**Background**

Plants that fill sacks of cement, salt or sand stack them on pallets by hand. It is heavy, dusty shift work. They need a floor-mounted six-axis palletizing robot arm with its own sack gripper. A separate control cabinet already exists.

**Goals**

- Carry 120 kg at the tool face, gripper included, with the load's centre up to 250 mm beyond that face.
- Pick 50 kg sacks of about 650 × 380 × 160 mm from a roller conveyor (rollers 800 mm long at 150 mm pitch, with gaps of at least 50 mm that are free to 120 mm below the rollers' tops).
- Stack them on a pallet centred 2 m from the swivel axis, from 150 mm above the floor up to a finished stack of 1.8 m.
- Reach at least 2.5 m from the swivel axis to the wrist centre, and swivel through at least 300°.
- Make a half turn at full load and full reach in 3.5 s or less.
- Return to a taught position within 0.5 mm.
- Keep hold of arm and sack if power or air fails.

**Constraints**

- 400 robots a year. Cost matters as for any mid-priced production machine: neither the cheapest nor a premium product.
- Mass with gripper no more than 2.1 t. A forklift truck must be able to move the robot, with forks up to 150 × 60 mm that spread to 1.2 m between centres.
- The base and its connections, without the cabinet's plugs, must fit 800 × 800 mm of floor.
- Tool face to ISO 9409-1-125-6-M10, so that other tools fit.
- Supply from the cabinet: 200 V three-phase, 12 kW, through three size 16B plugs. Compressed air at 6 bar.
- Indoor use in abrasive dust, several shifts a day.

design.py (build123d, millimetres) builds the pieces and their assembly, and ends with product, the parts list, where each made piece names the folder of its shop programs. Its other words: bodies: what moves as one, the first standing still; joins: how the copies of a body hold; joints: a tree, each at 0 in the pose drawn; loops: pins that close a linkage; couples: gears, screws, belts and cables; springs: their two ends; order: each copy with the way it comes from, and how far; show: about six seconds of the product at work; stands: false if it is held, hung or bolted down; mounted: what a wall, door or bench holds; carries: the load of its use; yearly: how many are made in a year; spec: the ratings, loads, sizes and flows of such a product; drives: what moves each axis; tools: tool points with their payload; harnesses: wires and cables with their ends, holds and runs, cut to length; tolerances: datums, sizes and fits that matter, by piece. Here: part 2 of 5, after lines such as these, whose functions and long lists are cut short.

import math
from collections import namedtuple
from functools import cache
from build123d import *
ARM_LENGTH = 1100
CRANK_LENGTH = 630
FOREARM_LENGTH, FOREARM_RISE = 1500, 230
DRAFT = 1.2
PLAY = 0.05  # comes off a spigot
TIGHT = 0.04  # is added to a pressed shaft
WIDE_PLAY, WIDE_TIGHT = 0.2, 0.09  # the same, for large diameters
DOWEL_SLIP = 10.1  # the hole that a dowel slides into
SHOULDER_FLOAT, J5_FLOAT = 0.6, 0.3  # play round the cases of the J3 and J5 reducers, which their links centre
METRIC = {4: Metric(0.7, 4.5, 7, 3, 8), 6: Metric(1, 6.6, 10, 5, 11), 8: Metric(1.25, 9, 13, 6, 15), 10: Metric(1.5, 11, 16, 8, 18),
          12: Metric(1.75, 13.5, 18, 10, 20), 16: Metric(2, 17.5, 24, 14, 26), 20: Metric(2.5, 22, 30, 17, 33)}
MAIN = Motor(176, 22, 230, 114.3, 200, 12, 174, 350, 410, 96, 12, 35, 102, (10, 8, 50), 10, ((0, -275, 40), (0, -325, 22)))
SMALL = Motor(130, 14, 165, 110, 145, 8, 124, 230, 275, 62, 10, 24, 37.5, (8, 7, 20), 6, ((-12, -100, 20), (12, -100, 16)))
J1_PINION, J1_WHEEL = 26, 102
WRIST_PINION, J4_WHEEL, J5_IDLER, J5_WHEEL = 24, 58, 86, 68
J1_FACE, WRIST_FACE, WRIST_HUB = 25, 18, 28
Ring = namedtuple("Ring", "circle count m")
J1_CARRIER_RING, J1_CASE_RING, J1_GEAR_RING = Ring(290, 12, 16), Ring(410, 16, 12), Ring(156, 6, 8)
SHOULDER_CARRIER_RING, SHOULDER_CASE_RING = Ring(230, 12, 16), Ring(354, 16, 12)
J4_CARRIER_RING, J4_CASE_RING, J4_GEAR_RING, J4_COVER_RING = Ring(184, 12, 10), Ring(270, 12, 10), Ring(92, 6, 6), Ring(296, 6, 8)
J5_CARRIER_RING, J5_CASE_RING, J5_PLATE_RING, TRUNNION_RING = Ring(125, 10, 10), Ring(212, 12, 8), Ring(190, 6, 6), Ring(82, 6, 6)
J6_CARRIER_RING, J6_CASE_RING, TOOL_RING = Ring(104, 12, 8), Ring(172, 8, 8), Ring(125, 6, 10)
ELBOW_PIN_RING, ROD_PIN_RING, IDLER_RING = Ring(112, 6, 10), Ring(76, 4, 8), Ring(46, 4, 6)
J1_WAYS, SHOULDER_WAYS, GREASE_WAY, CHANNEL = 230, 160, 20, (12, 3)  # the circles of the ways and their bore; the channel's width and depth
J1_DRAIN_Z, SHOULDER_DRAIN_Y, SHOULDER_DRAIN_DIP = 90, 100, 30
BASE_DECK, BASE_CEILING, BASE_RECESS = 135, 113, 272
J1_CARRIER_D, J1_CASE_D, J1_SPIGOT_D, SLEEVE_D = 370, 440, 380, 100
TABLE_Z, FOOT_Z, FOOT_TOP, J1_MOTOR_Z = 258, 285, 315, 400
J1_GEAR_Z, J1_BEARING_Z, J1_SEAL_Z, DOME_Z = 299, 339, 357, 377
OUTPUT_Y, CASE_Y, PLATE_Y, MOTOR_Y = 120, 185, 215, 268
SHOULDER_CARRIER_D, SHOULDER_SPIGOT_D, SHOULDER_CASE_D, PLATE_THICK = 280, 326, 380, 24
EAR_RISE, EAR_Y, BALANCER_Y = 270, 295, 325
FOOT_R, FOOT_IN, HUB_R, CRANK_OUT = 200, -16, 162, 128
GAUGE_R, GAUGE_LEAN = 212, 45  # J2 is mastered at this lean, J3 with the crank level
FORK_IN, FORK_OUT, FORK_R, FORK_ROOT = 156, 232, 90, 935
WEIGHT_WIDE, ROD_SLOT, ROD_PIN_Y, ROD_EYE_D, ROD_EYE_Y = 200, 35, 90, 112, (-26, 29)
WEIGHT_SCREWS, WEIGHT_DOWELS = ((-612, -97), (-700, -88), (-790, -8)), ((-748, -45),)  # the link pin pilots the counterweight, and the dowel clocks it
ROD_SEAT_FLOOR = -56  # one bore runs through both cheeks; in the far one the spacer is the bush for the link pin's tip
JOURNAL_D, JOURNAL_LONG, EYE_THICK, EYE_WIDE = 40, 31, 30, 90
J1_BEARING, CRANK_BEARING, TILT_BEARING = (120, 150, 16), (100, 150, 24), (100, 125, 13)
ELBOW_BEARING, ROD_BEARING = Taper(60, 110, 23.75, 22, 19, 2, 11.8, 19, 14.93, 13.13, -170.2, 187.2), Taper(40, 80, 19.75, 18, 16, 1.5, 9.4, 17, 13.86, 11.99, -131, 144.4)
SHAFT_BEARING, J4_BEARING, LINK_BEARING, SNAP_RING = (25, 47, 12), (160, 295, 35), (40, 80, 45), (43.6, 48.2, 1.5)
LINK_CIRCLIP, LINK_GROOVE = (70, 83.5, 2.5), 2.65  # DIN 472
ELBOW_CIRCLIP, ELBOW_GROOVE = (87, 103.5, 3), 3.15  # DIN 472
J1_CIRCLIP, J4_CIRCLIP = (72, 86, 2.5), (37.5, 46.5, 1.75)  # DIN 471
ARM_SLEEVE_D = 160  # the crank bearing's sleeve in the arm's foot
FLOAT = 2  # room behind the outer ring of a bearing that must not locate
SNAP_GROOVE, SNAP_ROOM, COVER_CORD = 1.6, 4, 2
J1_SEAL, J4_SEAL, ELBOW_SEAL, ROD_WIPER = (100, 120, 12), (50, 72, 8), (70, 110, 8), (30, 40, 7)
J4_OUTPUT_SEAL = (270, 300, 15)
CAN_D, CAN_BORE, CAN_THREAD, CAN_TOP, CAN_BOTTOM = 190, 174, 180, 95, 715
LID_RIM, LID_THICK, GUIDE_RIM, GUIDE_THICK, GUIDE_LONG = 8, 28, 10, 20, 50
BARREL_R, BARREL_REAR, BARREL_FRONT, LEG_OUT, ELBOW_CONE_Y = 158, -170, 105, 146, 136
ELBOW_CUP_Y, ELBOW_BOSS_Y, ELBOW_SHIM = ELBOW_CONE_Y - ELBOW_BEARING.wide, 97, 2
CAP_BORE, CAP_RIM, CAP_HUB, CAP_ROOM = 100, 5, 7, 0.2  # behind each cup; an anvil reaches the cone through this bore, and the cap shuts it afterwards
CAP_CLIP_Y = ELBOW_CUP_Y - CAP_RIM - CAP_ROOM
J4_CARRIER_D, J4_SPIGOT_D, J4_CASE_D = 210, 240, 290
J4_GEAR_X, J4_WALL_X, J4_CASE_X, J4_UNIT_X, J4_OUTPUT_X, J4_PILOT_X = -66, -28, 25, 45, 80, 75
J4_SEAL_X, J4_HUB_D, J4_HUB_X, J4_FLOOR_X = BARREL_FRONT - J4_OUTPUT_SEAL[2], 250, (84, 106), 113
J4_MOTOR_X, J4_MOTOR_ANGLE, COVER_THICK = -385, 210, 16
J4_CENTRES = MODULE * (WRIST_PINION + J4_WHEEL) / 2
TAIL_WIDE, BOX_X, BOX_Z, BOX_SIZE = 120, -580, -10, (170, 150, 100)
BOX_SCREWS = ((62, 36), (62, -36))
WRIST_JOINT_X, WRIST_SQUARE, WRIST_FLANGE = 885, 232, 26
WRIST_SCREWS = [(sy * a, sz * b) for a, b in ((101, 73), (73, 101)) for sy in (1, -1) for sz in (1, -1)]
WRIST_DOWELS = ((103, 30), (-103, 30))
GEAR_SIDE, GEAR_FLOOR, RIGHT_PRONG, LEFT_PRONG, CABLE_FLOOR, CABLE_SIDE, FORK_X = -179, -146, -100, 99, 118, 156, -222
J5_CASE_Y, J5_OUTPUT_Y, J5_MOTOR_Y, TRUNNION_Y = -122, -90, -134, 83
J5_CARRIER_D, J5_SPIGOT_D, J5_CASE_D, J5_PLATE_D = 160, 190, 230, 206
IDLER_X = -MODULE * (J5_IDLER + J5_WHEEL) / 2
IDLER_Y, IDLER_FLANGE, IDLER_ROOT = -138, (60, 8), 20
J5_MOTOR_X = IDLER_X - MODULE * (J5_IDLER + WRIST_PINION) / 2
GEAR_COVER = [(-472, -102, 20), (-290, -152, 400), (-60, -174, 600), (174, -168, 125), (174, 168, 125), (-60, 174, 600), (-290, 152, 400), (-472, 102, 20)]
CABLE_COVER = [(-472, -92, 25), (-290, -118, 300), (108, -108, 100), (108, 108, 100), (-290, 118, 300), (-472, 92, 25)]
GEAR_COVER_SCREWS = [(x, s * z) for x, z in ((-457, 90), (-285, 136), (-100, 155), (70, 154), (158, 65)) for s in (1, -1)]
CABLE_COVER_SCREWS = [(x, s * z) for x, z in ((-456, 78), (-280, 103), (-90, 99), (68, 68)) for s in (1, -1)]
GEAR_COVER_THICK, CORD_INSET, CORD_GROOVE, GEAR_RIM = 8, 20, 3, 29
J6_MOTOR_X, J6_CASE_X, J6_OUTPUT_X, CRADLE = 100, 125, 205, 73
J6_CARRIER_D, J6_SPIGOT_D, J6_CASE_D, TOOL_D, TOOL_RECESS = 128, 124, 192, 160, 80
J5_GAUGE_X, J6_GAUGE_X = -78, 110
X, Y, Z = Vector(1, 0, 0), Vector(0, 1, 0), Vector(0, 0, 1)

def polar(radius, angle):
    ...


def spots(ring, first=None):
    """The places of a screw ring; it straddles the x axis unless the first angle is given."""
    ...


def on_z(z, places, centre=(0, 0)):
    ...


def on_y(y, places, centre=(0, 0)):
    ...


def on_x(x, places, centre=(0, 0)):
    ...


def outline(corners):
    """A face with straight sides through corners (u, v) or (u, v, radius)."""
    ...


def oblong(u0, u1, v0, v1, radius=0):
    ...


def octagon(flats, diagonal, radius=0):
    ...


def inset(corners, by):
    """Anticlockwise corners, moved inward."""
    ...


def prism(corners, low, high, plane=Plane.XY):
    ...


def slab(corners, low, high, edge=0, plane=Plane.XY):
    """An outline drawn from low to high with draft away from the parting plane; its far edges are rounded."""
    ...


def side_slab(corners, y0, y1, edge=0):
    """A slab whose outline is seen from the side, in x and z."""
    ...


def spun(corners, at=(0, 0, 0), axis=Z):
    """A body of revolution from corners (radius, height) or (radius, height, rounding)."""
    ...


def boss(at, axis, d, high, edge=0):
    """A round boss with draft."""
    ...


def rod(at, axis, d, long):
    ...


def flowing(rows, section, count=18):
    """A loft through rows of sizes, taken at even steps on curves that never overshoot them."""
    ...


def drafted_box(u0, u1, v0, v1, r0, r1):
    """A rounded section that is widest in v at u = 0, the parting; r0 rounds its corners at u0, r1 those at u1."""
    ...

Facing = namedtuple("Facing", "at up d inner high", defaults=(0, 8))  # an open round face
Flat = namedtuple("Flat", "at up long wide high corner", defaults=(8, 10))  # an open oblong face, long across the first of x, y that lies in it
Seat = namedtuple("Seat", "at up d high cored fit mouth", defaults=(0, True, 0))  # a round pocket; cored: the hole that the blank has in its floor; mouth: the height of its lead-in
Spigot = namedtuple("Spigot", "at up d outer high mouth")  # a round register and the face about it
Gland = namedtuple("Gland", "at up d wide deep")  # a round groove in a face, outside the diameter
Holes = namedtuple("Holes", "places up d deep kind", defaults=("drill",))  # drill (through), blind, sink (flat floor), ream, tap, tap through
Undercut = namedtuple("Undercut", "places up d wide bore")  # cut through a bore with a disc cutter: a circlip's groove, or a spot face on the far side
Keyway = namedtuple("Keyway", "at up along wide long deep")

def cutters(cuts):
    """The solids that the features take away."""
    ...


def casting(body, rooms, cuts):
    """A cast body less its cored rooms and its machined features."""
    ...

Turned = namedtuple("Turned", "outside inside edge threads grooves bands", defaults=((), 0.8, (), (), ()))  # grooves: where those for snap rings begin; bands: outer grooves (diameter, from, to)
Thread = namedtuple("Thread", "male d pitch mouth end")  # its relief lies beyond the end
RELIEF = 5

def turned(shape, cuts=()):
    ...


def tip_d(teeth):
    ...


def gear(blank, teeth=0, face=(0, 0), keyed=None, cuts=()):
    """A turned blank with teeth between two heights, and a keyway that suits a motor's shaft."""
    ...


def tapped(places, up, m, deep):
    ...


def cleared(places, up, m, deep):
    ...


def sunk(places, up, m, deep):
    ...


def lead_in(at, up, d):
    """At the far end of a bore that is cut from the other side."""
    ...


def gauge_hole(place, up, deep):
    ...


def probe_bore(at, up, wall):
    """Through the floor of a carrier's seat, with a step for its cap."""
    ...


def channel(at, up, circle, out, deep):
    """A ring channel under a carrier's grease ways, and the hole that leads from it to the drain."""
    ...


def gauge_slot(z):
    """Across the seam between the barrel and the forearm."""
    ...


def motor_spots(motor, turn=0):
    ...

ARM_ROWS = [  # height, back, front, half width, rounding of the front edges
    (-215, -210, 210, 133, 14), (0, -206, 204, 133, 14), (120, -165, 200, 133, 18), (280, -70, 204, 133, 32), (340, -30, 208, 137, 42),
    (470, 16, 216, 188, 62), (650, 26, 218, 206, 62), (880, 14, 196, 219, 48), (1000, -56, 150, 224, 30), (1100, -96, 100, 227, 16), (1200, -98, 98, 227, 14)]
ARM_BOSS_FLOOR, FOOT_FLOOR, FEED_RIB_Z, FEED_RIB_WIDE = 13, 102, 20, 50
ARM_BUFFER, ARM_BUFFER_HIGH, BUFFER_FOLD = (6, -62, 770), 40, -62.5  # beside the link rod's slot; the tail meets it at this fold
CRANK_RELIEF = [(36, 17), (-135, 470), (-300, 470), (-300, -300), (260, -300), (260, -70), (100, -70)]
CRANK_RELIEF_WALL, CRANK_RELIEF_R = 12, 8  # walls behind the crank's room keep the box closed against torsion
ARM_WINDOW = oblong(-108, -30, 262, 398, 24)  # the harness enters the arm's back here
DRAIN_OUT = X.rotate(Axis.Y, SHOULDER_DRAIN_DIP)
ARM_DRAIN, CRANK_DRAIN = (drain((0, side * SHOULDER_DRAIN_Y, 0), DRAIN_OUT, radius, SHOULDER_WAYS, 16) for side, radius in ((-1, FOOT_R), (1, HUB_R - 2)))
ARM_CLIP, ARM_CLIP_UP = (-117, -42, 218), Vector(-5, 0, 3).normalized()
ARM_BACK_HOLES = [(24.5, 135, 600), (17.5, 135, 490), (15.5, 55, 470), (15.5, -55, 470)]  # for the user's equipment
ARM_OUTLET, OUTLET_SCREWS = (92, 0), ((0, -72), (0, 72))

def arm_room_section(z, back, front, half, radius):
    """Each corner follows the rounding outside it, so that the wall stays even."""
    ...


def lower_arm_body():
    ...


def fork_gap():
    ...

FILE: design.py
@cache
def lower_arm_rooms():
    hollow = flowing(ARM_ROWS, arm_room_section, 26)
    hollow &= prism([(-150, 162), (0, 162), (150, 120), (250, 60), (250, 1030), (60, 1030), (20, 1012), (-150, 1012)], -250, 250, Plane.XZ)
    hollow -= rod((0, -250, 0), Y, 2 * FOOT_R, 500)
    hollow -= prism([(-FORK_IN - 12, FORK_ROOT - 13, 82), (FORK_IN + 12, FORK_ROOT - 13, 82), (FORK_IN + 12, 1250), (-FORK_IN - 12, 1250)], -160, 260, Plane.YZ)
    hollow -= prism([(-150, 853), (17, 853), (78, 952), (-150, 952)], -140, 140, Plane.XZ)
    crank = prism(CRANK_RELIEF, -200, -FOOT_IN - 3, Plane.XZ)
    crank = crank.fillet(CRANK_RELIEF_R, crank.edges().sort_by_distance(ARM_CLIP)[:1])
    hollow -= Pos(CRANK_RELIEF_WALL, -CRANK_RELIEF_WALL) * crank
    hollow += prism(oblong(ARM_OUTLET[0] - 28, ARM_OUTLET[0] + 28, -60, 60, 24), 890, 960)  # cable ways
    hollow += prism(ARM_WINDOW, -160, 40, Plane.YZ)
    hollow += spun([(0, ARM_BOSS_FLOOR), (18, ARM_BOSS_FLOOR, 5), (21, 40), (0, 40)], ARM_BUFFER, X)  # the buffer's boss is cored out from inside
    crank += rod((0, FOOT_IN + 3, 0), Y, 2 * HUB_R + 20, 213)
    crank += spun([(0, 0), (0, 104), (66, 104, 8), (66, 39), (77, 39), (77, 5), (92, 5), (94, 80, 12), (140, 80, 10), (149, FOOT_FLOOR, 10), (178, FOOT_FLOOR, 10), (180, 0)], (0, 0, 0), -Y)
    crank -= rod(DRAIN_OUT * 130 - Y * SHOULDER_DRAIN_Y, DRAIN_OUT, 36, 60)  # the rib that holds the drain
    crank -= prism(oblong(125, 190, FEED_RIB_Z - FEED_RIB_WIDE / 2, FEED_RIB_Z + FEED_RIB_WIDE / 2), 80, OUTPUT_Y, Plane.XZ)  # and the one that feeds the screw ring from its riser
    return [hollow + fork_gap() + rod((0, -270, ARM_LENGTH), Y, 62, 540), crank]


LOWER_ARM_CUTS = [
    Seat((0, -OUTPUT_Y, 0), -Y, SHOULDER_CARRIER_D, 14, mouth=11),
    gauge_hole(on_y(-ARM_ROWS[0][3], [polar(GAUGE_R, GAUGE_LEAN)])[0], -Y, 14),
    tapped(on_y(-OUTPUT_Y, spots(SHOULDER_CARRIER_RING)), -Y, 16, 30),
    *probe_bore((0, -OUTPUT_Y, 0), -Y, 16),
    *channel((0, -OUTPUT_Y, 0), -Y, SHOULDER_WAYS, DRAIN_OUT, OUTPUT_Y - SHOULDER_DRAIN_Y),
    Seat((0, FOOT_IN, 0), Y, 210, 4, ARM_SLEEVE_D - 6, False),
    Seat((0, FOOT_IN - CRANK_BEARING[2] - FLOAT, 0), Y, ARM_SLEEVE_D, 27, 132, mouth=26),
    *(cut for side in (1, -1) for cut in (
        Facing((0, side * FORK_OUT, ARM_LENGTH), Y * side, 164, 62, 6),
        Seat((0, side * (FORK_IN - 1), ARM_LENGTH), Y * side, 70, 78, 62, mouth=77),
        tapped(on_y(side * FORK_OUT, spots(ELBOW_PIN_RING), (0, ARM_LENGTH)), Y * side, 10, 26))),
    Facing(ARM_BUFFER, -X, 62, 0, 4),
    Holes([ARM_BUFFER], -X, 10, ARM_BOSS_FLOOR, "tap through"),
]
ARM_JIG_HOLES = [Holes(on_z(FORK_ROOT, OUTLET_SCREWS, ARM_OUTLET), Z, 6, 13, "tap through"), Holes([ARM_CLIP], ARM_CLIP_UP, 6, 22, "tap through"),
                 Holes(ARM_BACK_HOLES, -X, 10, 14, "tap through"), *ARM_DRAIN]


def make_lower_arm():
    return casting(lower_arm_body(), lower_arm_rooms(), LOWER_ARM_CUTS + ARM_JIG_HOLES)


# ======== Crank and counterweight: they meet in the middle plane, and hold the link rod's lower eye between them

ROD_PIN = (-CRANK_LENGTH, 0)
CRANK_SIDE = [(-640, -196, 30), (-190, -190, 300), (20, -150, 30), (20, 26, 30), (-640, 30, 30)]
LOBE_SIDE = [(-660, -212, 50), (-500, -202, 40), (-455, 100, 40), (-590, 205, 40), (-795, 275, 40), (-900, 160, 40), (-850, -50, 50)]
WEIGHT_SIDE = [(-715, -125, 40), (-592, -125, 40), (-455, 100, 40), (-590, 205, 40), (-795, 275, 40), (-900, 160, 40), (-871, 40, 50)]
ROD_SWEEP = [(-CRANK_LENGTH, -70, 62), (-CRANK_LENGTH + 66, -30, 30), (-CRANK_LENGTH + 90, 0, 30), (-330, 100, 10), (-330, 330, 10),
             (-960, 330, 10), (-960, 78, 10), (-CRANK_LENGTH - 90, -4, 30), (-CRANK_LENGTH - 66, -30, 30)]
WEIGHT_WALL, WEIGHT_RIM = 58, 32
LOBE_RIB, LOBE_RIB_D = (-730, -112), 96  # a round rib across the lobe's back
WEIGHT_PAD, WEIGHT_EYES = [(-800, 196, 14), (-690, 158, 14), (-666, 224, 14), (-778, 262, 14)], ((-764, 232), (-698, 210))  # a pad with threads for lifting eyes
CORE_WINDOWS, CORE_WINDOW_Y = (-390, -270), 62  # in the top of the beam, for the prints of its core


def weight_block(corners, side):
    """A block with a broad chamfer round its outer face."""
    with BuildPart() as block:
        loft([Plane.XZ.offset(-side * y) * outline(inset(corners, by)) for y, by in ((-3, 0), (WEIGHT_WIDE - 45, 5), (WEIGHT_WIDE, 30))], ruled=True)
    return block.part


def rod_slot():
    return prism(ROD_SWEEP, -ROD_SLOT, ROD_SLOT, Plane.XZ)


def weight_room(corners, side, post_d, post_at):
    """Each half is as near to solid as the foundry's thickest wall allows; its core comes out through the rod's slot."""
    pocket = prism(inset(corners, WEIGHT_RIM), *sorted((side * (WEIGHT_WALL - WEIGHT_WIDE), side * 40)), Plane.XZ)
    pocket -= prism(inset(ROD_SWEEP, -18), -ROD_SLOT - WEIGHT_WALL, ROD_SLOT + WEIGHT_WALL, Plane.XZ)
    pocket -= [rod((x, -250, z), Y, d, 500) for d, places in ((post_d, [post_at]), (44, WEIGHT_SCREWS + WEIGHT_DOWELS)) for x, z in places]
    return max(pocket.solids(), key=lambda s: s.volume) + [rod((x, 0, z), Y * side, d, 100) for x, z, d in ((-760, 140, 100), (-600, 120, 64))] + rod_slot()


def fold_buffer(side):
    """Where a buffer stands on the drafted top of each half, and which way; it meets the lower arm's back below the elbow buffer."""
    a, b = (Vector(x, 0, z) for x, z, _ in WEIGHT_SIDE[3:5])
    out, slope, y = Y.cross(b - a).normalized(), 5 / (WEIGHT_WIDE - 42), 100
    return tuple(a + (b - a) / 4 + Y * side * y - out * slope * (y + 3)), (out + Y * side * slope).normalized()


def fold_buffer_hole(side):
    at, up = fold_buffer(side)
    return [tapped([at], up, 12, 20)]


@cache
def crank_body():
    with BuildPart() as body:
        add(slab(CRANK_SIDE, -CRANK_OUT + 3, 0, 18, Plane.XZ.offset(3)))
        add(boss((0, -3, 0), Y, 2 * HUB_R, CRANK_OUT + 3, 6))
        add(spun([(0, 3), (62, 3), (61, 19), (54, 19), (53, 42), (0, 42)], (0, 0, 0), -Y))
        add(weight_block(LOBE_SIDE, 1))
        add(boss(on_y(-3, [LOBE_RIB])[0], Y, LOBE_RIB_D, WEIGHT_WIDE - 2, 20))
    return body.part


@cache
def crank_rooms():
    hub = spun([(66, -30), (146, -30), (144, 80, 14), (94, 80, 10), (84, 104, 10), (50, 104, 10), (50, 20), (66, 4)], (0, 0, 0), Y)
    hub += prism([(-490, -178, 24), (-190, -172, 100), (-62, -150, 10), (-140, -82, 100), (-168, 10, 20), (-460, 12, 24)], 16 - CRANK_OUT, -12, Plane.XZ) + rod((-190, 42, -40), X, 52, 80)
    hub -= rod(DRAIN_OUT * 58 + Y * SHOULDER_DRAIN_Y, DRAIN_OUT, 36, 50)  # the rib that holds the drain
    hub += [rod((x, CORE_WINDOW_Y, -10), Z, 56, 60) for x in CORE_WINDOWS]
    return [weight_room(LOBE_SIDE, 1, 156, ROD_PIN), hub, rod((0, -70, 0), Y, 56, 174), rod((-CRANK_LENGTH, ROD_PIN_Y + 3, 0), Y, 120, 170)]


CRANK_CUTS = [
    Seat((0, OUTPUT_Y, 0), Y, SHOULDER_CARRIER_D, 9, mouth=8),
    *probe_bore((0, OUTPUT_Y, 0), Y, 16),
    *channel((0, OUTPUT_Y, 0), Y, SHOULDER_WAYS, DRAIN_OUT, OUTPUT_Y - SHOULDER_DRAIN_Y),
    Flat((-670, 0, 30), -Y, 480, 510, 4),
    Facing((0, FOOT_IN - CRANK_BEARING[2] + 1, 0), -Y, 112, 56, 4),
    Spigot((0, FOOT_IN, 0), -Y, CRANK_BEARING[0] - WIDE_PLAY, 130, 24, 23),
    Seat((-CRANK_LENGTH, ROD_PIN_Y + 4, 0), -Y, 50, ROD_PIN_Y - ROD_SLOT + 5),
    cleared(on_y(0, WEIGHT_SCREWS), -Y, 16, 172),
    Holes(on_y(0, WEIGHT_DOWELS), -Y, 10, 15, "ream"),
    gauge_hole((-GAUGE_R, CRANK_OUT - 6, 0), Y, 12),
    tapped(on_y(OUTPUT_Y, spots(SHOULDER_CARRIER_RING)), Y, 16, 30),
    Seat((-CRANK_LENGTH, ROD_PIN_Y, 0), Y, 106, 4, 50, False),
    lead_in((-CRANK_LENGTH, ROD_PIN_Y, 0), Y, 50),
    tapped(on_y(ROD_PIN_Y, spots(ROD_PIN_RING), ROD_PIN), Y, 8, 18),
    sunk(on_y(WEIGHT_WIDE, WEIGHT_SCREWS), Y, 16, 30),
]


def make_crank():
    return casting(crank_body(), crank_rooms(), CRANK_CUTS + fold_buffer_hole(1) + CRANK_DRAIN)


def counterweight_body():
    return weight_block(WEIGHT_SIDE, -1) + side_slab(WEIGHT_PAD, -WEIGHT_WIDE - 1, -100, 4)


def counterweight_rooms():
    return [weight_room(WEIGHT_SIDE, -1, 70, WEIGHT_SCREWS[0])]


COUNTERWEIGHT_CUTS = [
    Flat((-678, 0, 75), Y, 460, 410, 4),
    Seat((-CRANK_LENGTH, ROD_SEAT_FLOOR, 0), Y, 50, 1 - ROD_SEAT_FLOOR - ROD_SLOT, mouth=-ROD_SEAT_FLOOR - ROD_SLOT),
    tapped(on_y(0, WEIGHT_SCREWS), Y, 16, 36),
    Holes(on_y(0, WEIGHT_DOWELS), Y, DOWEL_SLIP, 17, "ream"),
]
WEIGHT_JIG_HOLES = [*fold_buffer_hole(-1), tapped(on_y(-WEIGHT_WIDE - 1, WEIGHT_EYES), -Y, 12, 22)]


def make_counterweight():
    return casting(counterweight_body(), counterweight_rooms(), COUNTERWEIGHT_CUTS + WEIGHT_JIG_HOLES)


# ======== Link rod: z runs from its lower eye to its upper eye

@cache
def link_rod_body():
    with BuildPart() as body:
        half = [(40, 20, 12), (25, 130, 300), (25, ARM_LENGTH - 130, 300), (40, ARM_LENGTH - 20, 12)]
        add(side_slab(half + [(-x, z, r) for x, z, r in half[::-1]], -23, 23, 8))
        for z in (0, ARM_LENGTH):
            for up, y in zip((-Y, Y), ROD_EYE_Y):
                add(boss((0, 0, z), up, ROD_EYE_D, abs(y) + 3))
    return body.part


def link_rod_rooms():
    return [rod((0, -60, z), Y, 70, 120) for z in (0, ARM_LENGTH)]


LINK_ROD_CUTS = [
    *(Facing((0, ROD_EYE_Y[side > 0], z), Y * side, ROD_EYE_D + 4, 70, 4) for side in (1, -1) for z in (0, ARM_LENGTH)),
    *(Seat((0, -LINK_BEARING[2] / 2, z), Y, LINK_BEARING[1] - 0.05, 52, 70, mouth=ROD_EYE_Y[1] + LINK_BEARING[2] / 2) for z in (0, ARM_LENGTH)),  # 80 P7
    Undercut([(0, LINK_BEARING[2] / 2 + LINK_GROOVE, z) for z in (0, ARM_LENGTH)], Y, LINK_CIRCLIP[1], LINK_GROOVE, LINK_BEARING[1]),
]


def make_link_rod():
    return casting(link_rod_body(), link_rod_rooms(), LINK_ROD_CUTS)


# ======== Elbow housing: the barrel of the J4 drive on two legs, and the tail that the link rod works

J4_AXIS = (0, FOREARM_RISE)
J4_MOTOR_AT = polar(J4_CENTRES, J4_MOTOR_ANGLE)
J4_COVER_SCREWS = spots(J4_COVER_RING, J4_MOTOR_ANGLE)[1:]
J4_COVER_DOWELS = [polar(J4_COVER_RING.circle / 2, J4_MOTOR_ANGLE + turn) for turn in (-30, 90)]
TAIL_HIGH, TAIL_ROOT, ROOT_WALL_Y = 52, [(-60, 135, 20), (-128, 135, 20)], 84  # the tail's top sweeps up into the legs, and its walls are thicker there
TAIL_SIDE = [(-692, -66, 56), (-480, -72, 200), (-250, -118, 40), (-60, -70, 30), *TAIL_ROOT, (-185, TAIL_HIGH, 70), (-692, TAIL_HIGH, 50)]
PAD_X, PAD_Y, PAD_CORE_Z = (-92, 30), 166, 152
REAR_RIM_R = 134  # inside the rim that takes the gear cover's screws
BARREL_RIB_WIDE = 64
BARREL_RIB = [(-155, 150), (-155, REAR_RIM_R + 1), (-62, 124), (0, 124), (0, 150)]  # on each side, it feeds that rim and the rear pad from the reducer's ring
PAD_HOLES = [(x + u, FOREARM_RISE + v) for x in PAD_X for u in (-30, 30) for v in (-65, 65)]
TAIL_CLIP, BARREL_CLIP = (-215, 24, -20), (PAD_X[1], -PAD_Y, FOREARM_RISE + 40)
TAIL_TOP = Plane((0, 0, TAIL_HIGH), X, Z.rotate(Axis.X, -DRAFT))  # the left half of it
PLUG_PLATE_SCREWS = ((-370, 77), (-290, 77))

J4_DRAIN = (J4_OUTPUT_X + 5, 1 - BARREL_R, FOREARM_RISE)  # between the bearing and the output seal


def buffer_pad():
    """Under the tail's right cheek, square to the arm's buffer where they meet."""
    face = Vector(ARM_BUFFER[0] - ARM_BUFFER_HIGH, 0, ARM_BUFFER[2] - ARM_LENGTH)
    corners = [(face + (x, 0, z)).rotate(Axis.Y, -BUFFER_FOLD) for x, z in ((0, -34), (0, 36), (-20, 36), (-62, -50))]
    return side_slab([(corner.X, corner.Z, 5) for corner in corners], ARM_BUFFER[1] - 36, 0, 3)


@cache
def elbow_housing_body():
    with BuildPart() as body:
        add(rod((BARREL_REAR - 8, *J4_AXIS), X, 2 * BARREL_R, BARREL_FRONT - BARREL_REAR + 16))
        add(side_slab(oblong(BARREL_REAR - 6, BARREL_FRONT + 6, 0, 400), -200, 200), mode=Mode.INTERSECT)
        add(side_slab([(-88, -88, 84), (88, -88, 84), (96, 210, 20), (-160, 210, 20), (-160, 60, 40), (-92, 20, 30)], -LEG_OUT, LEG_OUT, 12))
        add(side_slab(TAIL_SIDE, -TAIL_WIDE - 3, TAIL_WIDE - 20, 14))
        add(side_slab([(-232, -74, 20), (-60, -64, 20), (-60, 125, 20), (-128, 125, 20), (-180, 46, 50), (-232, 46, 20)], 0, TAIL_WIDE + 2, 10))
        add(side_slab(oblong(-280, -150, -6, 36, 6), -TAIL_WIDE - 9, 0, 2))  # the pad for the name plate
        add(buffer_pad())
        for x in PAD_X:  # pads for the user's equipment
            add(side_slab(oblong(x - 48, x + 48, FOREARM_RISE - 84, FOREARM_RISE + 84, 16), -PAD_Y - 3, PAD_Y + 3))
            add(side_slab(oblong(x - 30, x + 30, FOREARM_RISE + 90, FOREARM_RISE + 166, 10), -85, 85, 6))
    return body.part


@cache
def elbow_housing_rooms():
    gears = spun([(0, BARREL_REAR - 50), (REAR_RIM_R, BARREL_REAR - 50), (REAR_RIM_R, BARREL_REAR + 24), (144, BARREL_REAR + 40), (144, J4_WALL_X, 8), (J4_SPIGOT_D / 2 - 3, J4_WALL_X),
                  (J4_SPIGOT_D / 2 - 3, J4_CASE_X + 3), (144, J4_CASE_X + 3), (144, BARREL_FRONT + 50), (0, BARREL_FRONT + 50)], (0, *J4_AXIS), X)
    gears += side_slab(oblong(PAD_X[0] - 18, PAD_X[0] + 18, FOREARM_RISE, FOREARM_RISE + PAD_CORE_Z, 8), -72, 72, 4)  # the rear top pad is cored out from inside
    gears -= [prism([(x, side * y) for x, y in BARREL_RIB], FOREARM_RISE - BARREL_RIB_WIDE / 2, FOREARM_RISE + BARREL_RIB_WIDE / 2) for side in (1, -1)]
    gears += rod(on_x(BARREL_REAR - 20, [J4_MOTOR_AT], J4_AXIS)[0], X, tip_d(WRIST_PINION) + 7, 70)  # the pinion's way in
    cables = prism([(-125, -160), (150, -160), (150, 130), (-530, 130), (-530, -42, 20), (-260, -96, 30), (-125, -66, 10)], -68, 68, Plane.XZ)
    cables += prism([(-528, -50, 14), (-260, -94, 30), (-170, -72, 20), (-170, 38, 14), (-528, 38, 14)], -ROOT_WALL_Y, 104, Plane.XZ)
    half = [(140, 103), (-85, 103, 30), (-125, ROOT_WALL_Y, 30), (-195, ROOT_WALL_Y, 15)]
    cables += prism([(-195, -56, 14), (-75, -50, 10), (-60, -150), (140, -150), (140, 128), (-195, 128)], -110, 110, Plane.XZ) & prism(half + [(x, -y, *r) for x, y, *r in half[::-1]], -160, 140)
    cables -= rod((BARREL_REAR - 10, *J4_AXIS), X, 2 * BARREL_R + 1, 350)
    cables -= [boss((*TAIL_CLIP[:2], TAIL_CLIP[2] - 90), Z, 32, 90), *(rod((0, side * ELBOW_BOSS_Y, 0), Y * side, 136, 12) for side in (1, -1))]
    cables += [rod((0, -180, 0), Y, CAP_BORE - 6, 360), prism(oblong(-395, -290, -26, 26, 24), 0, 160, Plane.XZ)]
    slot = prism([(-730, -150), (-219, -150), (-238, -85), (-372, -50), (-440, -36), (-556, 12, 10), (-556, 100), (-730, 100)], -ROD_SLOT, ROD_SLOT, Plane.XZ)
    slot += [prism(oblong(-730, -554, -100, 100), *ends, Plane.XZ) for ends in ((-140, -ROD_PIN_Y - 3), (84, 140))]
    return [gears, cables + slot + rod((-CRANK_LENGTH, -100, 0), Y, 32, 200)]


ELBOW_HOUSING_CUTS = [
    Facing((BARREL_FRONT, *J4_AXIS), X, 2 * BARREL_R + 2, 280, 7),
    Seat((J4_SEAL_X, *J4_AXIS), X, J4_OUTPUT_SEAL[1], 16, 288, mouth=J4_OUTPUT_SEAL[2]),
    Seat((J4_UNIT_X - 1, *J4_AXIS), X, J4_BEARING[1], 47, 288, mouth=J4_SEAL_X - J4_UNIT_X + 1),
    Seat((J4_CASE_X, *J4_AXIS), X, J4_CASE_D + 3, 20, J4_SPIGOT_D - 6, False),
    Seat((J4_WALL_X - 1, *J4_AXIS), X, J4_SPIGOT_D, 55, J4_SPIGOT_D - 6, mouth=J4_CASE_X - J4_WALL_X + 1),
    tapped(on_x(J4_CASE_X, spots(J4_CASE_RING), J4_AXIS), X, 10, 29),
    Facing((BARREL_REAR, *J4_AXIS), -X, 2 * BARREL_R + 2, 2 * REAR_RIM_R, 7),
    Holes(on_x(BARREL_REAR, J4_COVER_DOWELS, J4_AXIS), -X, 10, 21, "ream"),
    tapped(on_x(BARREL_REAR, J4_COVER_SCREWS, J4_AXIS), -X, 8, 18),
    *(cut for side in (1, -1) for cut in (
        Seat((0, side * ELBOW_CUP_Y, 0), Y * side, ELBOW_BEARING.outside, 35, CAP_BORE - 6, mouth=LEG_OUT - ELBOW_CUP_Y),
        Seat((0, side * (ELBOW_BOSS_Y - 1), 0), Y * side, CAP_BORE, 17, CAP_BORE - 6),
        Undercut([(0, side * (CAP_CLIP_Y - ELBOW_CIRCLIP[2] + ELBOW_GROOVE), 0)], Y * side, ELBOW_CIRCLIP[1], ELBOW_GROOVE, CAP_BORE),
        Flat((sum(PAD_X) / 2, side * PAD_Y, FOREARM_RISE), Y * side, 230, 180, 4),
        tapped(on_y(side * PAD_Y, PAD_HOLES), Y * side, 10, 16))),
    Facing((-CRANK_LENGTH, ROD_PIN_Y, 0), Y, 140, 32, 4),
    Seat((-CRANK_LENGTH, ROD_SEAT_FLOOR, 0), Y, 50, ROD_PIN_Y - ROD_SEAT_FLOOR + 1, 32, mouth=ROD_PIN_Y - ROD_SEAT_FLOOR),
    gauge_slot(FOREARM_RISE),
    tapped(on_y(ROD_PIN_Y, spots(ROD_PIN_RING), ROD_PIN), Y, 8, 18),
    Flat((BOX_X + 50, -TAIL_WIDE, 0), -Y, 90, 190, 4),
    sunk([tuple(Vector(J4_DRAIN) - Y)], -Y, 8, 1),
    Holes([J4_DRAIN], -Y, 8, 11, "tap through"),
    tapped(on_y(-TAIL_WIDE, BOX_SCREWS, (BOX_X, BOX_Z)), -Y, 6, 11),
    tapped([BARREL_CLIP], -Y, 6, 14),
]
ELBOW_JIG_HOLES = [tapped([TAIL_CLIP], Z, 6, 14), Holes([tuple(TAIL_TOP.from_local_coords((*at, 0))) for at in PLUG_PLATE_SCREWS], TAIL_TOP.z_dir, 6, 13, "tap through")]


def make_elbow_housing():
    return casting(elbow_housing_body(), elbow_housing_rooms(), ELBOW_HOUSING_CUTS + ELBOW_JIG_HOLES)


# ======== Forearm: x runs along the J4 axis

@cache
def forearm_body():
    with BuildPart() as body:
        add(spun([(0, J4_PILOT_X - 14), (BARREL_R, J4_PILOT_X - 14), (BARREL_R, 166, 10), (122, 172, 14), (107, 215, 120), (101, WRIST_JOINT_X - 10), (0, WRIST_JOINT_X - 10)], axis=X))
        add(side_slab(oblong(J4_PILOT_X - 10, 1000, -200, 200), -200, 200), mode=Mode.INTERSECT)
        half = WRIST_SQUARE / 2
        flange = prism(drafted_box(-half, half, -half, half, 34, 34), WRIST_JOINT_X - 40, WRIST_JOINT_X + 10, Plane.YZ)
        add(flange & side_slab(oblong(WRIST_JOINT_X - WRIST_FLANGE - 4, WRIST_JOINT_X + 5, -200, 200), -200, 200))
    return body.part


@cache
def forearm_rooms():
    hub, (rear, front) = J4_HUB_D / 2 + 3, J4_HUB_X
    outside = [(0, 10), (170, 10), (170, BARREL_FRONT + 3), (151, BARREL_FRONT + 3), (151, 146, 6), (hub + 4, 146, 6), (hub + 4, front - 3), (hub, front - 3), (hub, rear), (108, rear), (106, J4_PILOT_X - 3)]
    inside = [(21, J4_PILOT_X - 3), (21, J4_FLOOR_X), (70, J4_FLOOR_X), (78, 124), (110, 128, 10), (110, 156, 12), (96, 190, 30), (90, WRIST_JOINT_X + 60), (0, WRIST_JOINT_X + 60)]
    return [spun(outside + inside, axis=X)]


FOREARM_CUTS = [
    Facing((J4_PILOT_X, 0, 0), -X, 220, 42, 4),
    Spigot((J4_OUTPUT_X, 0, 0), -X, J4_BEARING[0] - PLAY, 246, 6, J4_OUTPUT_X - J4_PILOT_X),
    Gland((J4_OUTPUT_X, 0, 0), -X, 199.4, 4, 2.4),
    Spigot((J4_HUB_X[1], 0, 0), -X, J4_HUB_D + 2 * WIDE_TIGHT, J4_OUTPUT_SEAL[0], 23, J4_HUB_X[1] - J4_HUB_X[0]),
    Seat((J4_FLOOR_X + 1, 0, 0), -X, J4_SEAL[0], 40, 42, mouth=39),
    tapped(on_x(J4_OUTPUT_X, spots(J4_CARRIER_RING)), -X, 10, 30),
    Facing((WRIST_JOINT_X, 0, 0), X, 310, 180, 6),
    cleared(on_x(WRIST_JOINT_X, WRIST_SCREWS), X, 12, WRIST_FLANGE + 4),
    Holes(on_x(WRIST_JOINT_X, WRIST_DOWELS), X, 10, 15, "ream"),
    *(Flat((WRIST_JOINT_X - WRIST_FLANGE - 11, side * y, end * z), Y * side, 22, wide, 117 - y)  # seats for the screw heads
      for side in (1, -1) for end in (1, -1) for y, z, wide in ((88, 89, 78), (60, 103, 50))),
    gauge_slot(0),
]


def make_forearm():
    return casting(forearm_body(), forearm_rooms(), FOREARM_CUTS)


# ======== Wrist housing: a fork with the J5 gears in its right prong and the J6 cables in its left

WRIST_REAR = WRIST_JOINT_X - FOREARM_LENGTH
WRIST_ROWS = [  # x, right, left, half height, rounding
    (WRIST_REAR - 10, -116, 116, 116, 34), (WRIST_REAR + 35, -116, 116, 116, 34), (-540, -124, 118, 108, 40), (-470, -160, 141, 104, 36), (-330, -168, 146, 126, 30), (FORK_X + 10, -168, 146, 132, 30)]
WRIST_CLIP, WRIST_HOSE_CLIP = (-195, CABLE_FLOOR, 42), (-300, -140, -153)


def wrist_section(x, right, left, half, radius):
    return Plane.YZ.offset(x) * outline(drafted_box(right, left, -half, half, radius, radius))


@cache
def wrist_housing_body():
    with BuildPart() as body:
        add(flowing(WRIST_ROWS, wrist_section, 14))
        add(side_slab(oblong(WRIST_REAR - 5, 0, -250, 250), -250, 250), mode=Mode.INTERSECT)
        add(side_slab(inset(GEAR_COVER, -4), GEAR_SIDE - 3, 0))
        add(side_slab(inset(CABLE_COVER, -4), 0, CABLE_SIDE + 3))
        add(side_slab(oblong(WRIST_HOSE_CLIP[0] - 16, WRIST_HOSE_CLIP[0] + 16, WRIST_HOSE_CLIP[2] - 6, -110, 8), GEAR_SIDE + 4, 0))
    return body.part


@cache
def wrist_gap():
    """The room between the prongs, and beside the body where the right prong stands over it."""
    half = [(220, 220, 10), (-490, 220, 10), (-470, 107, 10), (-330, 129, 200), (FORK_X + 4, 135, 10), (FORK_X, 60, 60)]
    return side_slab(half + [(x, -z, r) for x, z, r in half[::-1]], RIGHT_PRONG, LEFT_PRONG)


@cache
def wrist_housing_rooms():
    with BuildPart() as room:
        add(prism(inset(GEAR_COVER, GEAR_RIM), -J5_CASE_Y + 3, -GEAR_SIDE + 30, Plane.XZ))
        add(prism(oblong(-500, FORK_X + 8, -200, 200), 0, -J5_MOTOR_Y + 3, Plane.XZ), mode=Mode.SUBTRACT)
        add(boss((IDLER_X, RIGHT_PRONG, 0), -Y, IDLER_FLANGE[0] + 6, RIGHT_PRONG - IDLER_Y + 3), mode=Mode.SUBTRACT)
        add(prism(inset(CABLE_COVER, 24), -CABLE_SIDE - 30, -CABLE_FLOOR - 2, Plane.XZ))
        add(prism([(-460, -88, 20), (-330, -108, 60), (FORK_X - 14, -112, 20), (FORK_X - 14, 112, 20), (-330, 108, 60), (-460, 88, 20)], -106, 116, Plane.XZ))
        add(prism(oblong(-440, -240, -72, 86, 24), -130, 0, Plane.XZ))
        add(rod((J5_MOTOR_X, -160, 0), Y, 172, 60))
        add(rod((WRIST_REAR - 50, 0, 0), X, 174, 230))
        add(prism(oblong(-101, 101, -89, 89, 26), WRIST_REAR + 38, -450, Plane.YZ))
        add(prism([(-570, -96), (-540, -108, 40), (-486, -128, 20), (-452, -128, 8), (-452, 114), (-480, 122, 20), (-540, 104, 40), (-570, 96)], -78, 78))
        add([rod((WRIST_REAR - 8, 0, side * 80), X, 36, 34) for side in (1, -1)], mode=Mode.SUBTRACT)  # lugs for the cable plate
    return [room.part, wrist_gap() + rod((0, -160, 0), Y, J5_SPIGOT_D - 6, 100) + rod((0, 0, 0), Y, 116, 130)]


WRIST_HOUSING_CUTS = [
    Flat((-150, GEAR_SIDE, 0), -Y, 670, 370, 4),
    Seat((0, J5_CASE_Y, 0), -Y, J5_CASE_D + 4, 4, J5_SPIGOT_D - 6, False),
    Seat((0, RIGHT_PRONG + 1, 0), -Y, J5_SPIGOT_D + J5_FLOAT, 24, J5_SPIGOT_D - 6, False, 23),
    Seat((J5_MOTOR_X, J5_MOTOR_Y, 0), -Y, J5_PLATE_D, 4, 172),
    Facing((IDLER_X, IDLER_Y, 0), -Y, IDLER_FLANGE[0] + 10, 0, 4),
    Holes([(IDLER_X, IDLER_Y, 0)], -Y, 20, IDLER_ROOT + 2, "ream"),
    tapped(on_y(IDLER_Y, spots(IDLER_RING), (IDLER_X, 0)), -Y, 6, 19),
    Holes(on_y(J5_CASE_Y, spots(J5_CASE_RING)), -Y, 8, 22, "tap through"),
    Holes(on_y(J5_MOTOR_Y, spots(J5_PLATE_RING), (J5_MOTOR_X, 0)), -Y, 6, 18, "tap through"),
    tapped(on_y(GEAR_SIDE, GEAR_COVER_SCREWS), -Y, 6, 14),
    sunk([(WRIST_REAR + 20, -WRIST_SQUARE / 2, 0)], -Y, 10, 2),  # for a lifting eye
    tapped([(WRIST_REAR + 20, 2 - WRIST_SQUARE / 2, 0)], -Y, 10, 17),
    Flat((-182, CABLE_SIDE, 0), Y, 600, 260, 4),
    Seat((0, CABLE_FLOOR - TILT_BEARING[2] - FLOAT, 0), Y, TILT_BEARING[1], 18, 116, mouth=17),
    gauge_hole((J5_GAUGE_X, CABLE_FLOOR + 2, 0), Y, 22),
    Flat((*WRIST_CLIP[:2], WRIST_CLIP[2] - 10), Y, 30, 50, 3),
    tapped([*on_y(CABLE_SIDE, CABLE_COVER_SCREWS), WRIST_CLIP], Y, 6, 14),
    Facing((WRIST_REAR, 0, 0), -X, 310, 120, 6),
    tapped(on_x(WRIST_REAR, OUTLET_SCREWS), -X, 6, 14),
    tapped(on_x(WRIST_REAR, WRIST_SCREWS), -X, 12, 30),
    Holes(on_x(WRIST_REAR, WRIST_DOWELS), -X, DOWEL_SLIP, 17, "ream"),
    Flat(WRIST_HOSE_CLIP, -Z, 40, 104, 6),
    tapped([WRIST_HOSE_CLIP], -Z, 6, 14),
]


def make_wrist_housing():
    return casting(wrist_housing_body(), wrist_housing_rooms(), WRIST_HOUSING_CUTS)


# ======== Tilting body: x runs along the J6 axis; the J6 motor lies between its cheeks

@cache
def tilting_body_body():
    with BuildPart() as body:
        add(side_slab([(-100, -100, 98), (J6_CASE_X + 5, -104, 4), (J6_CASE_X + 5, 104, 4), (-100, 100, 98)], RIGHT_PRONG + 5, TRUNNION_Y + 3))
        add(spun([(0, -110), (140, -110), (140, 20), (100, 95, 30), (98, J6_CASE_X + 10), (0, J6_CASE_X + 10)], axis=X), mode=Mode.INTERSECT)
    return body.part


@cache
def tilting_body_rooms():
    cradle = prism(oblong(-CRADLE, CRADLE, -CRADLE, CRADLE, 12), -140, J6_MOTOR_X - 3, Plane.YZ)
    cradle += prism([(-140, -CRADLE + 1), (-10, -CRADLE + 1, 20), (88, -14, 8), (88, 14, 8), (-10, CRADLE - 1, 20), (-140, CRADLE - 1)], -130, 130)
    return [cradle + rod((0, 0, 0), X, SMALL.spigot - 6, 170) + rod((0, 0, 0), Y, 64, 120)]


TILTING_BODY_CUTS = [
    Facing((J6_CASE_X, 0, 0), X, 210, SMALL.spigot - 6, 6),
    Seat((J6_CASE_X - 5, 0, 0), X, J6_SPIGOT_D, 6, SMALL.spigot - 6, mouth=5),
    Seat((J6_MOTOR_X - 4, 0, 0), X, SMALL.spigot, 25, SMALL.spigot - 6),
    tapped(on_x(J6_CASE_X, spots(J6_CASE_RING)), X, 8, 18),
    Holes(on_x(J6_CASE_X, motor_spots(SMALL)), X, 8, 28, "tap through"),
    Flat((J6_MOTOR_X, 0, 0), -X, 131, 131, 4, 20),
    Seat((0, J5_OUTPUT_Y, 0), -Y, J5_CARRIER_D, 6, mouth=5),
    Holes(on_y(J5_OUTPUT_Y, spots(J5_CARRIER_RING)), -Y, 10, 22, "tap through"),
    *probe_bore((0, J5_OUTPUT_Y, 0), -Y, -J5_OUTPUT_Y - CRADLE),
    Seat((0, TRUNNION_Y, 0), Y, TILT_BEARING[0], 4, 64, mouth=3),
    *(gauge_hole((x, TRUNNION_Y + 3, 0), Y, 14) for x in (J5_GAUGE_X, J6_GAUGE_X)),
    Holes(on_y(TRUNNION_Y, spots(TRUNNION_RING)), Y, 6, 14, "tap through"),
]


def make_tilting_body():
    return casting(tilting_body_body(), tilting_body_rooms(), TILTING_BODY_CUTS)


# ======== Gears, shafts and sleeves

def keyseat(motor, z):
    """The keyway of a shaft end like this motor's, about the height z."""
    wide, high, long = motor.key
    return Keyway((motor.shaft / 2, 0, z), X, Z, wide, long, high - 3)


def key_z(motor):
    return (motor.collar + motor.tip) / 2


CENTRE_GEAR = Turned([(tip_d(J1_WHEEL), J1_FACE)], [(130, J1_FACE)])
CENTRE_GEAR_CUTS = [cleared(on_z(J1_FACE, spots(J1_GEAR_RING)), Z, 8, J1_FACE)]
J1_PINION_LONG = J1_MOTOR_Z - MAIN.collar - J1_GEAR_Z + 2
J1_PINION_BLANK = Turned([(54, J1_PINION_LONG - J1_FACE - 4), (tip_d(J1_PINION), J1_PINION_LONG)], [(MAIN.shaft, J1_PINION_LONG)])
WRIST_PINION_BLANK, J5_WHEEL_BLANK = (Turned([(38, WRIST_HUB - WRIST_FACE), (tip_d(teeth), WRIST_HUB)], [(SMALL.shaft, WRIST_HUB)], 0.5) for teeth in (WRIST_PINION, J5_WHEEL))
J4_WHEEL_BLANK = Turned([(tip_d(J4_WHEEL), WRIST_FACE)], [(72, WRIST_FACE)], 0.5)
J4_WHEEL_CUTS = [cleared(on_z(WRIST_FACE, spots(J4_GEAR_RING)), Z, 6, WRIST_FACE)]
J5_IDLER_BLANK = Turned([(tip_d(J5_IDLER), WRIST_FACE)], [(SHAFT_BEARING[1] - TIGHT / 2, SNAP_ROOM + SHAFT_BEARING[2]), (42, WRIST_FACE)], 0.5, grooves=[SNAP_ROOM - SNAP_GROOVE])


def toothed(blank):
    """From and to which height a blank has teeth."""
    return ([(0, 0)] + blank.outside)[-2][1], blank.outside[-1][1]


def make_centre_gear():
    return gear(CENTRE_GEAR, J1_WHEEL, toothed(CENTRE_GEAR), cuts=CENTRE_GEAR_CUTS)


def make_j1_pinion():
    return gear(J1_PINION_BLANK, J1_PINION, toothed(J1_PINION_BLANK), MAIN)


def make_wrist_pinion():
    return gear(WRIST_PINION_BLANK, WRIST_PINION, toothed(WRIST_PINION_BLANK), SMALL)


def make_j4_gear():
    return gear(J4_WHEEL_BLANK, J4_WHEEL, toothed(J4_WHEEL_BLANK), cuts=J4_WHEEL_CUTS)


def make_j5_idler_gear():
    return gear(J5_IDLER_BLANK, J5_IDLER, toothed(J5_IDLER_BLANK))


def make_j5_gear():
    return gear(J5_WHEEL_BLANK, J5_WHEEL, toothed(J5_WHEEL_BLANK), SMALL)


CABLE_SLEEVE = Turned([(SLEEVE_D + WIDE_TIGHT, BASE_DECK - BASE_CEILING), (106, BASE_DECK - BASE_CEILING + 6), (SLEEVE_D, DOME_Z + 4 - BASE_CEILING)], [(75, DOME_Z + 4 - BASE_CEILING)], 2)
CABLE_TUBE_X = BARREL_REAR - COVER_THICK - 8
CABLE_TUBE = Turned([(J4_SEAL[0], 30), (52, J4_PILOT_X - CABLE_TUBE_X), (J4_SEAL[0] + WIDE_TIGHT, J4_FLOOR_X - CABLE_TUBE_X)], [(40, J4_FLOOR_X - CABLE_TUBE_X)], 1.2)
SEAL_SLEEVE = Turned([(J4_OUTPUT_SEAL[0], J4_HUB_X[1] - J4_HUB_X[0])], [(J4_HUB_D, J4_HUB_X[1] - J4_HUB_X[0])], 2)
ARM_SLEEVE = Turned([(ARM_SLEEVE_D - WIDE_PLAY, CRANK_BEARING[2] + FLOAT)], [(CRANK_BEARING[1], CRANK_BEARING[2] + FLOAT)])
LINER_END, LINER_PLAY, LINER_GROOVE = 9, 0.25, 3


def liner(tube, bore, circlip):
    """It keeps the harness off a steel tube and both its mouths. A circlip at each end holds it."""
    d, long, rim = tube.inside[0][0] - WIDE_PLAY, tube.inside[0][1] + 2 * LINER_END, LINER_END - LINER_PLAY - circlip[2]
    return Turned([(d, long)], [(bore, long)], 1.2, bands=[(circlip[0], z, z + LINER_GROOVE) for z in (rim, long - rim - LINER_GROOVE)])


J1_LINER, J4_LINER = liner(CABLE_SLEEVE, 67, J1_CIRCLIP), liner(CABLE_TUBE, 34, J4_CIRCLIP)


def make_j1_cable_liner():
    return turned(J1_LINER)


def make_j4_cable_liner():
    return turned(J4_LINER)


def make_j4_seal_sleeve():  # shrunk on the forearm's hub, so that the output seal runs on ground steel
    return turned(SEAL_SLEEVE)


def make_crank_bearing_sleeve():
    return turned(ARM_SLEEVE)


def make_cable_sleeve():
    return turned(CABLE_SLEEVE)


def make_j4_cable_tube():
    return turned(CABLE_TUBE)


J4_BEARING_X = J4_GEAR_X + WRIST_FACE - WRIST_HUB
J4_SHAFT_X = J4_MOTOR_X + SMALL.tip + 1.5
J4_SHAFT_LONG = J4_BEARING_X + WRIST_HUB - 0.5 - J4_SHAFT_X
J4_SHAFT = Turned([(SMALL.shaft - 0.02, WRIST_HUB), (30, J4_BEARING_X - SHAFT_BEARING[2] - J4_SHAFT_X), (SHAFT_BEARING[0], J4_BEARING_X - 0.5 - J4_SHAFT_X), (SMALL.shaft - 0.02, J4_SHAFT_LONG)], edge=0.5)
J4_SHAFT_KEYS = [keyseat(SMALL, z) for z in (WRIST_HUB / 2, J4_SHAFT_LONG - WRIST_HUB / 2)]
J4_SHAFT_HOLES = [tapped([(0, 0, J4_SHAFT_LONG)], Z, 6, 16)]
COUPLING = Turned([(42, 2 * WRIST_HUB + 0.5)], [(SMALL.shaft, 2 * WRIST_HUB + 0.5)], 0.5)
IDLER_COLLAR = 20
IDLER_PIN = Turned([(d, IDLER_ROOT + z) for d, z in ((20 + TIGHT, 0), IDLER_FLANGE, (31, IDLER_COLLAR), (SHAFT_BEARING[0], IDLER_COLLAR + SHAFT_BEARING[2] - 0.5))], edge=0.5)
IDLER_PIN_CUTS = [cleared(on_z(IDLER_ROOT + IDLER_FLANGE[1], spots(IDLER_RING)), Z, 6, IDLER_FLANGE[1])]  # the screwed flange stays shut up to 260 N m; the teeth bring 50
IDLER_PIN_HOLES = [tapped([(0, 0, IDLER_PIN.outside[-1][1])], Z, 6, 16)]


def make_j4_drive_shaft():
    return turned(J4_SHAFT, J4_SHAFT_KEYS + J4_SHAFT_HOLES)


def make_j4_coupling():
    return gear(COUPLING, keyed=SMALL)


def make_idler_pin():
    return turned(IDLER_PIN, IDLER_PIN_HOLES + IDLER_PIN_CUTS)


# ======== Rear of the barrel: the cover, the neck that carries the J4 motor, and the snout that carries the pinion's bearing

NECK_RING, NECK_PILOT = Ring(84, 4, 8), 56
SNOUT_PILOT, SNOUT_FLANGE = 5, (104, 12)  # the neck's screws clamp the flange to the cover; it stays shut up to 1000 N m, and the teeth bring 125
SNOUT_SEAT = SNOUT_PILOT + SNOUT_FLANGE[1]
NECK_LONG = BARREL_REAR - COVER_THICK - SNOUT_FLANGE[1] - J4_MOTOR_X
SNOUT_RING = J4_BEARING_X - BARREL_REAR + COVER_THICK + SNOUT_SEAT
SNOUT_LONG = SNOUT_RING + SNAP_ROOM
SNOUT = Turned([(NECK_PILOT - PLAY, SNOUT_PILOT), (SNOUT_FLANGE[0], SNOUT_SEAT), (NECK_PILOT - 0.02, SNOUT_SEAT + COVER_THICK), (NECK_PILOT - 1, SNOUT_LONG)],
               [(41, SNOUT_RING - SHAFT_BEARING[2]), (SHAFT_BEARING[1] - TIGHT / 2, SNOUT_LONG)], 0.5, grooves=[SNOUT_RING])
NECK_SCREWS = spots(NECK_RING)
SNOUT_CUTS = [cleared(on_z(SNOUT_PILOT, NECK_SCREWS), -Z, 8, SNOUT_FLANGE[1])]
J4_PORTS = ((60, 90), (70, -95))  # the grease inlet, and a plug that empties the gear room

J4_COVER_CUTS = [
    Seat((0, 0, COVER_THICK - J4_SEAL[2]), Z, J4_SEAL[1], 9, 58, mouth=J4_SEAL[2]),
    Seat((*J4_MOTOR_AT, -0.5), Z, NECK_PILOT, COVER_THICK + 1, 50, mouth=COVER_THICK + 0.5),
    sunk(on_z(COVER_THICK, NECK_SCREWS, J4_MOTOR_AT), Z, 8, 9),
]
J4_COVER_HOLES = [
    cleared(on_z(0, J4_COVER_SCREWS) + on_z(0, NECK_SCREWS, J4_MOTOR_AT), -Z, 8, COVER_THICK),
    Holes(on_z(0, J4_COVER_DOWELS), -Z, DOWEL_SLIP, COVER_THICK + 1, "ream"),
    Holes(on_z(0, J4_PORTS), -Z, 6, COVER_THICK, "tap through"),
]


def make_j4_gear_cover():
    with BuildPart() as cover:
        with BuildSketch():
            Circle(BARREL_R)
            Circle(29, mode=Mode.SUBTRACT)
            with Locations(J4_MOTOR_AT):
                Circle(25, mode=Mode.SUBTRACT)
        extrude(amount=COVER_THICK)
        add(list(cutters(J4_COVER_CUTS + J4_COVER_HOLES)), mode=Mode.SUBTRACT)
    return cover.part


def make_j4_snout():
    return turned(SNOUT, SNOUT_CUTS)


@cache
def j4_neck_body():
    with BuildPart() as body:
        add(spun([(0, 18), (60, 18), (41, 52, 30), (41, NECK_LONG - 36, 8), (52, NECK_LONG - 24, 4), (52, NECK_LONG + 3), (0, NECK_LONG + 3)]))
        add(slab(octagon(SMALL.square + 4, SMALL.corners + 6, 8), 0, 24, 3, Plane.XY.offset(-3)))
    return body.part


def j4_neck_rooms():
    return [spun([(0, -50), (51, -50), (51, 12), (33, 46), (33, NECK_LONG - 40), (25, NECK_LONG - 20), (25, NECK_LONG + 50), (0, NECK_LONG + 50)])]


J4_NECK_CUTS = [
    Facing((0, 0, 0), -Z, 180, 102, 4),
    Seat((0, 0, 7), -Z, SMALL.spigot, 8, 102, mouth=7),
    Holes(on_z(0, motor_spots(SMALL)), -Z, 8, 21, "tap through"),
    Facing((0, 0, NECK_LONG), Z, 108, 50, 4),
    Seat((0, 0, NECK_LONG - 6), Z, NECK_PILOT, 7, 50, mouth=6),
    tapped(on_z(NECK_LONG, NECK_SCREWS), Z, 8, 18),
]


def make_j4_neck():
    return casting(j4_neck_body(), j4_neck_rooms(), J4_NECK_CUTS)


# ======== Pins of the linkage

JOURNAL_Y, JOURNAL = BALANCER_Y - JOURNAL_LONG / 2, JOURNAL_D - 0.04  # 40 f7, induction-hardened and ground
ELBOW_PIN_Y, EAR_PIN_Y, ROD_PIN_END, PIN_FLANGE = 114, EAR_Y - 45, ROD_SEAT_FLOOR + 1, 16
ELBOW_SHANK, ELBOW_FLANGE_D, ELBOW_FLANGE_Y = ELBOW_SEAL[0] - 0.02, 144, FORK_OUT + ELBOW_SHIM
ELBOW_SEAT, ROD_SEAT, ROD_PIN_TIP = ELBOW_BEARING.bore + TIGHT / 2, ROD_BEARING.bore + TIGHT / 2, ROD_BEARING.bore - TIGHT / 2  # ground; the seats are tight, as the load swings round them
ELBOW_PIN = Turned([(d, y - ELBOW_PIN_Y) for d, y in ((ELBOW_SEAT, ELBOW_CONE_Y), (ELBOW_SHANK, ELBOW_FLANGE_Y), (ELBOW_FLANGE_D, ELBOW_FLANGE_Y + PIN_FLANGE), (62, JOURNAL_Y), (JOURNAL, JOURNAL_Y + JOURNAL_LONG))], edge=1)
ELBOW_CAP = Turned([(76, CAP_HUB), (CAP_BORE - PLAY, CAP_HUB + CAP_RIM)])  # between the cup and a circlip, with flange sealant on its rim, it shuts the bearing in
ELBOW_CAP_CUTS = [Holes([(0, 0, 0)], -Z, 6, CAP_HUB + CAP_RIM, "tap through")]
ELBOW_PIN_HOLES = [tapped([(0, 0, ELBOW_PIN.outside[-1][1])], Z, 12, 24)]
ELBOW_PIN_CUTS = [cleared(on_z(ELBOW_PIN.outside[2][1], spots(ELBOW_PIN_RING)), Z, 10, PIN_FLANGE)]
EAR_PIN = Turned([(d, y - EAR_PIN_Y) for d, y in ((45 + 2 * TIGHT, EAR_Y), (72, JOURNAL_Y), (JOURNAL, JOURNAL_Y + JOURNAL_LONG))], edge=1)
EAR_PIN_HOLES = [tapped([(0, 0, EAR_PIN.outside[-1][1])], Z, 12, 24)]
ROD_CONE_Y = LINK_BEARING[2] / 2
LINK_PIN = Turned([(d, y - ROD_PIN_END) for d, y in ((ROD_PIN_TIP, -ROD_CONE_Y - 2), (ROD_SEAT, ROD_CONE_Y), (50 - PLAY, ROD_PIN_Y), (100, ROD_PIN_Y + PIN_FLANGE))], edge=1)
LINK_PIN_HOLES = [tapped([(0, 0, LINK_PIN.outside[-1][1])], Z, 12, 24)]  # for a puller
LINK_PIN_CUTS = [cleared(on_z(LINK_PIN.outside[-1][1], spots(ROD_PIN_RING)), Z, 8, PIN_FLANGE)]
LINK_SPACER = Turned([(50 - TIGHT / 2, -ROD_SEAT_FLOOR - ROD_CONE_Y)], [(ROD_BEARING.bore, -ROD_SEAT_FLOOR - ROD_CONE_Y)], 0.5)  # turned and bored in one chucking, and faced to suit, so that the pin clamps the inner rings


def make_elbow_pin():
    return turned(ELBOW_PIN, ELBOW_PIN_HOLES + ELBOW_PIN_CUTS)


def make_elbow_cap():
    return turned(ELBOW_CAP, ELBOW_CAP_CUTS)


def make_elbow_shim():  # under the pin's flange; its thickness is picked to set the preload
    with BuildPart() as shim:
        with BuildSketch():
            Circle(ELBOW_FLANGE_D / 2)
            Circle(ELBOW_SEAL[0] / 2 + 0.25, mode=Mode.SUBTRACT)
            with Locations(*spots(ELBOW_PIN_RING)):
                Circle(METRIC[10].clear / 2 + 0.5, mode=Mode.SUBTRACT)
        extrude(amount=ELBOW_SHIM)
    return shim.part


def make_ear_pin():
    return turned(EAR_PIN, EAR_PIN_HOLES)


def make_link_pin():
    return turned(LINK_PIN, LINK_PIN_HOLES + LINK_PIN_CUTS)


def make_link_spacer():
    return turned(LINK_SPACER)


# ======== Balancer: leaning the arm draws the rod out, and its plate squeezes two springs against the guide
# Off the robot the lower eye rests on the guide, and the rod clears the lid. Two M12 jack screws in the lid then push the plate down until the eyes meet their pins.

CAN_LONG = CAN_BOTTOM - GUIDE_RIM - CAN_TOP - LID_RIM
CAN = Turned([(CAN_D, CAN_LONG)], [(CAN_BORE, CAN_LONG - 27), (CAN_THREAD, CAN_LONG)], 1, [Thread(False, CAN_THREAD, 2, CAN_LONG, CAN_LONG - 27 + RELIEF)])
LID = Turned([(CAN_THREAD, LID_THICK - LID_RIM), (CAN_D, LID_THICK)], (), 1.5, [Thread(True, CAN_THREAD, 2, 0, LID_THICK - LID_RIM - RELIEF)])
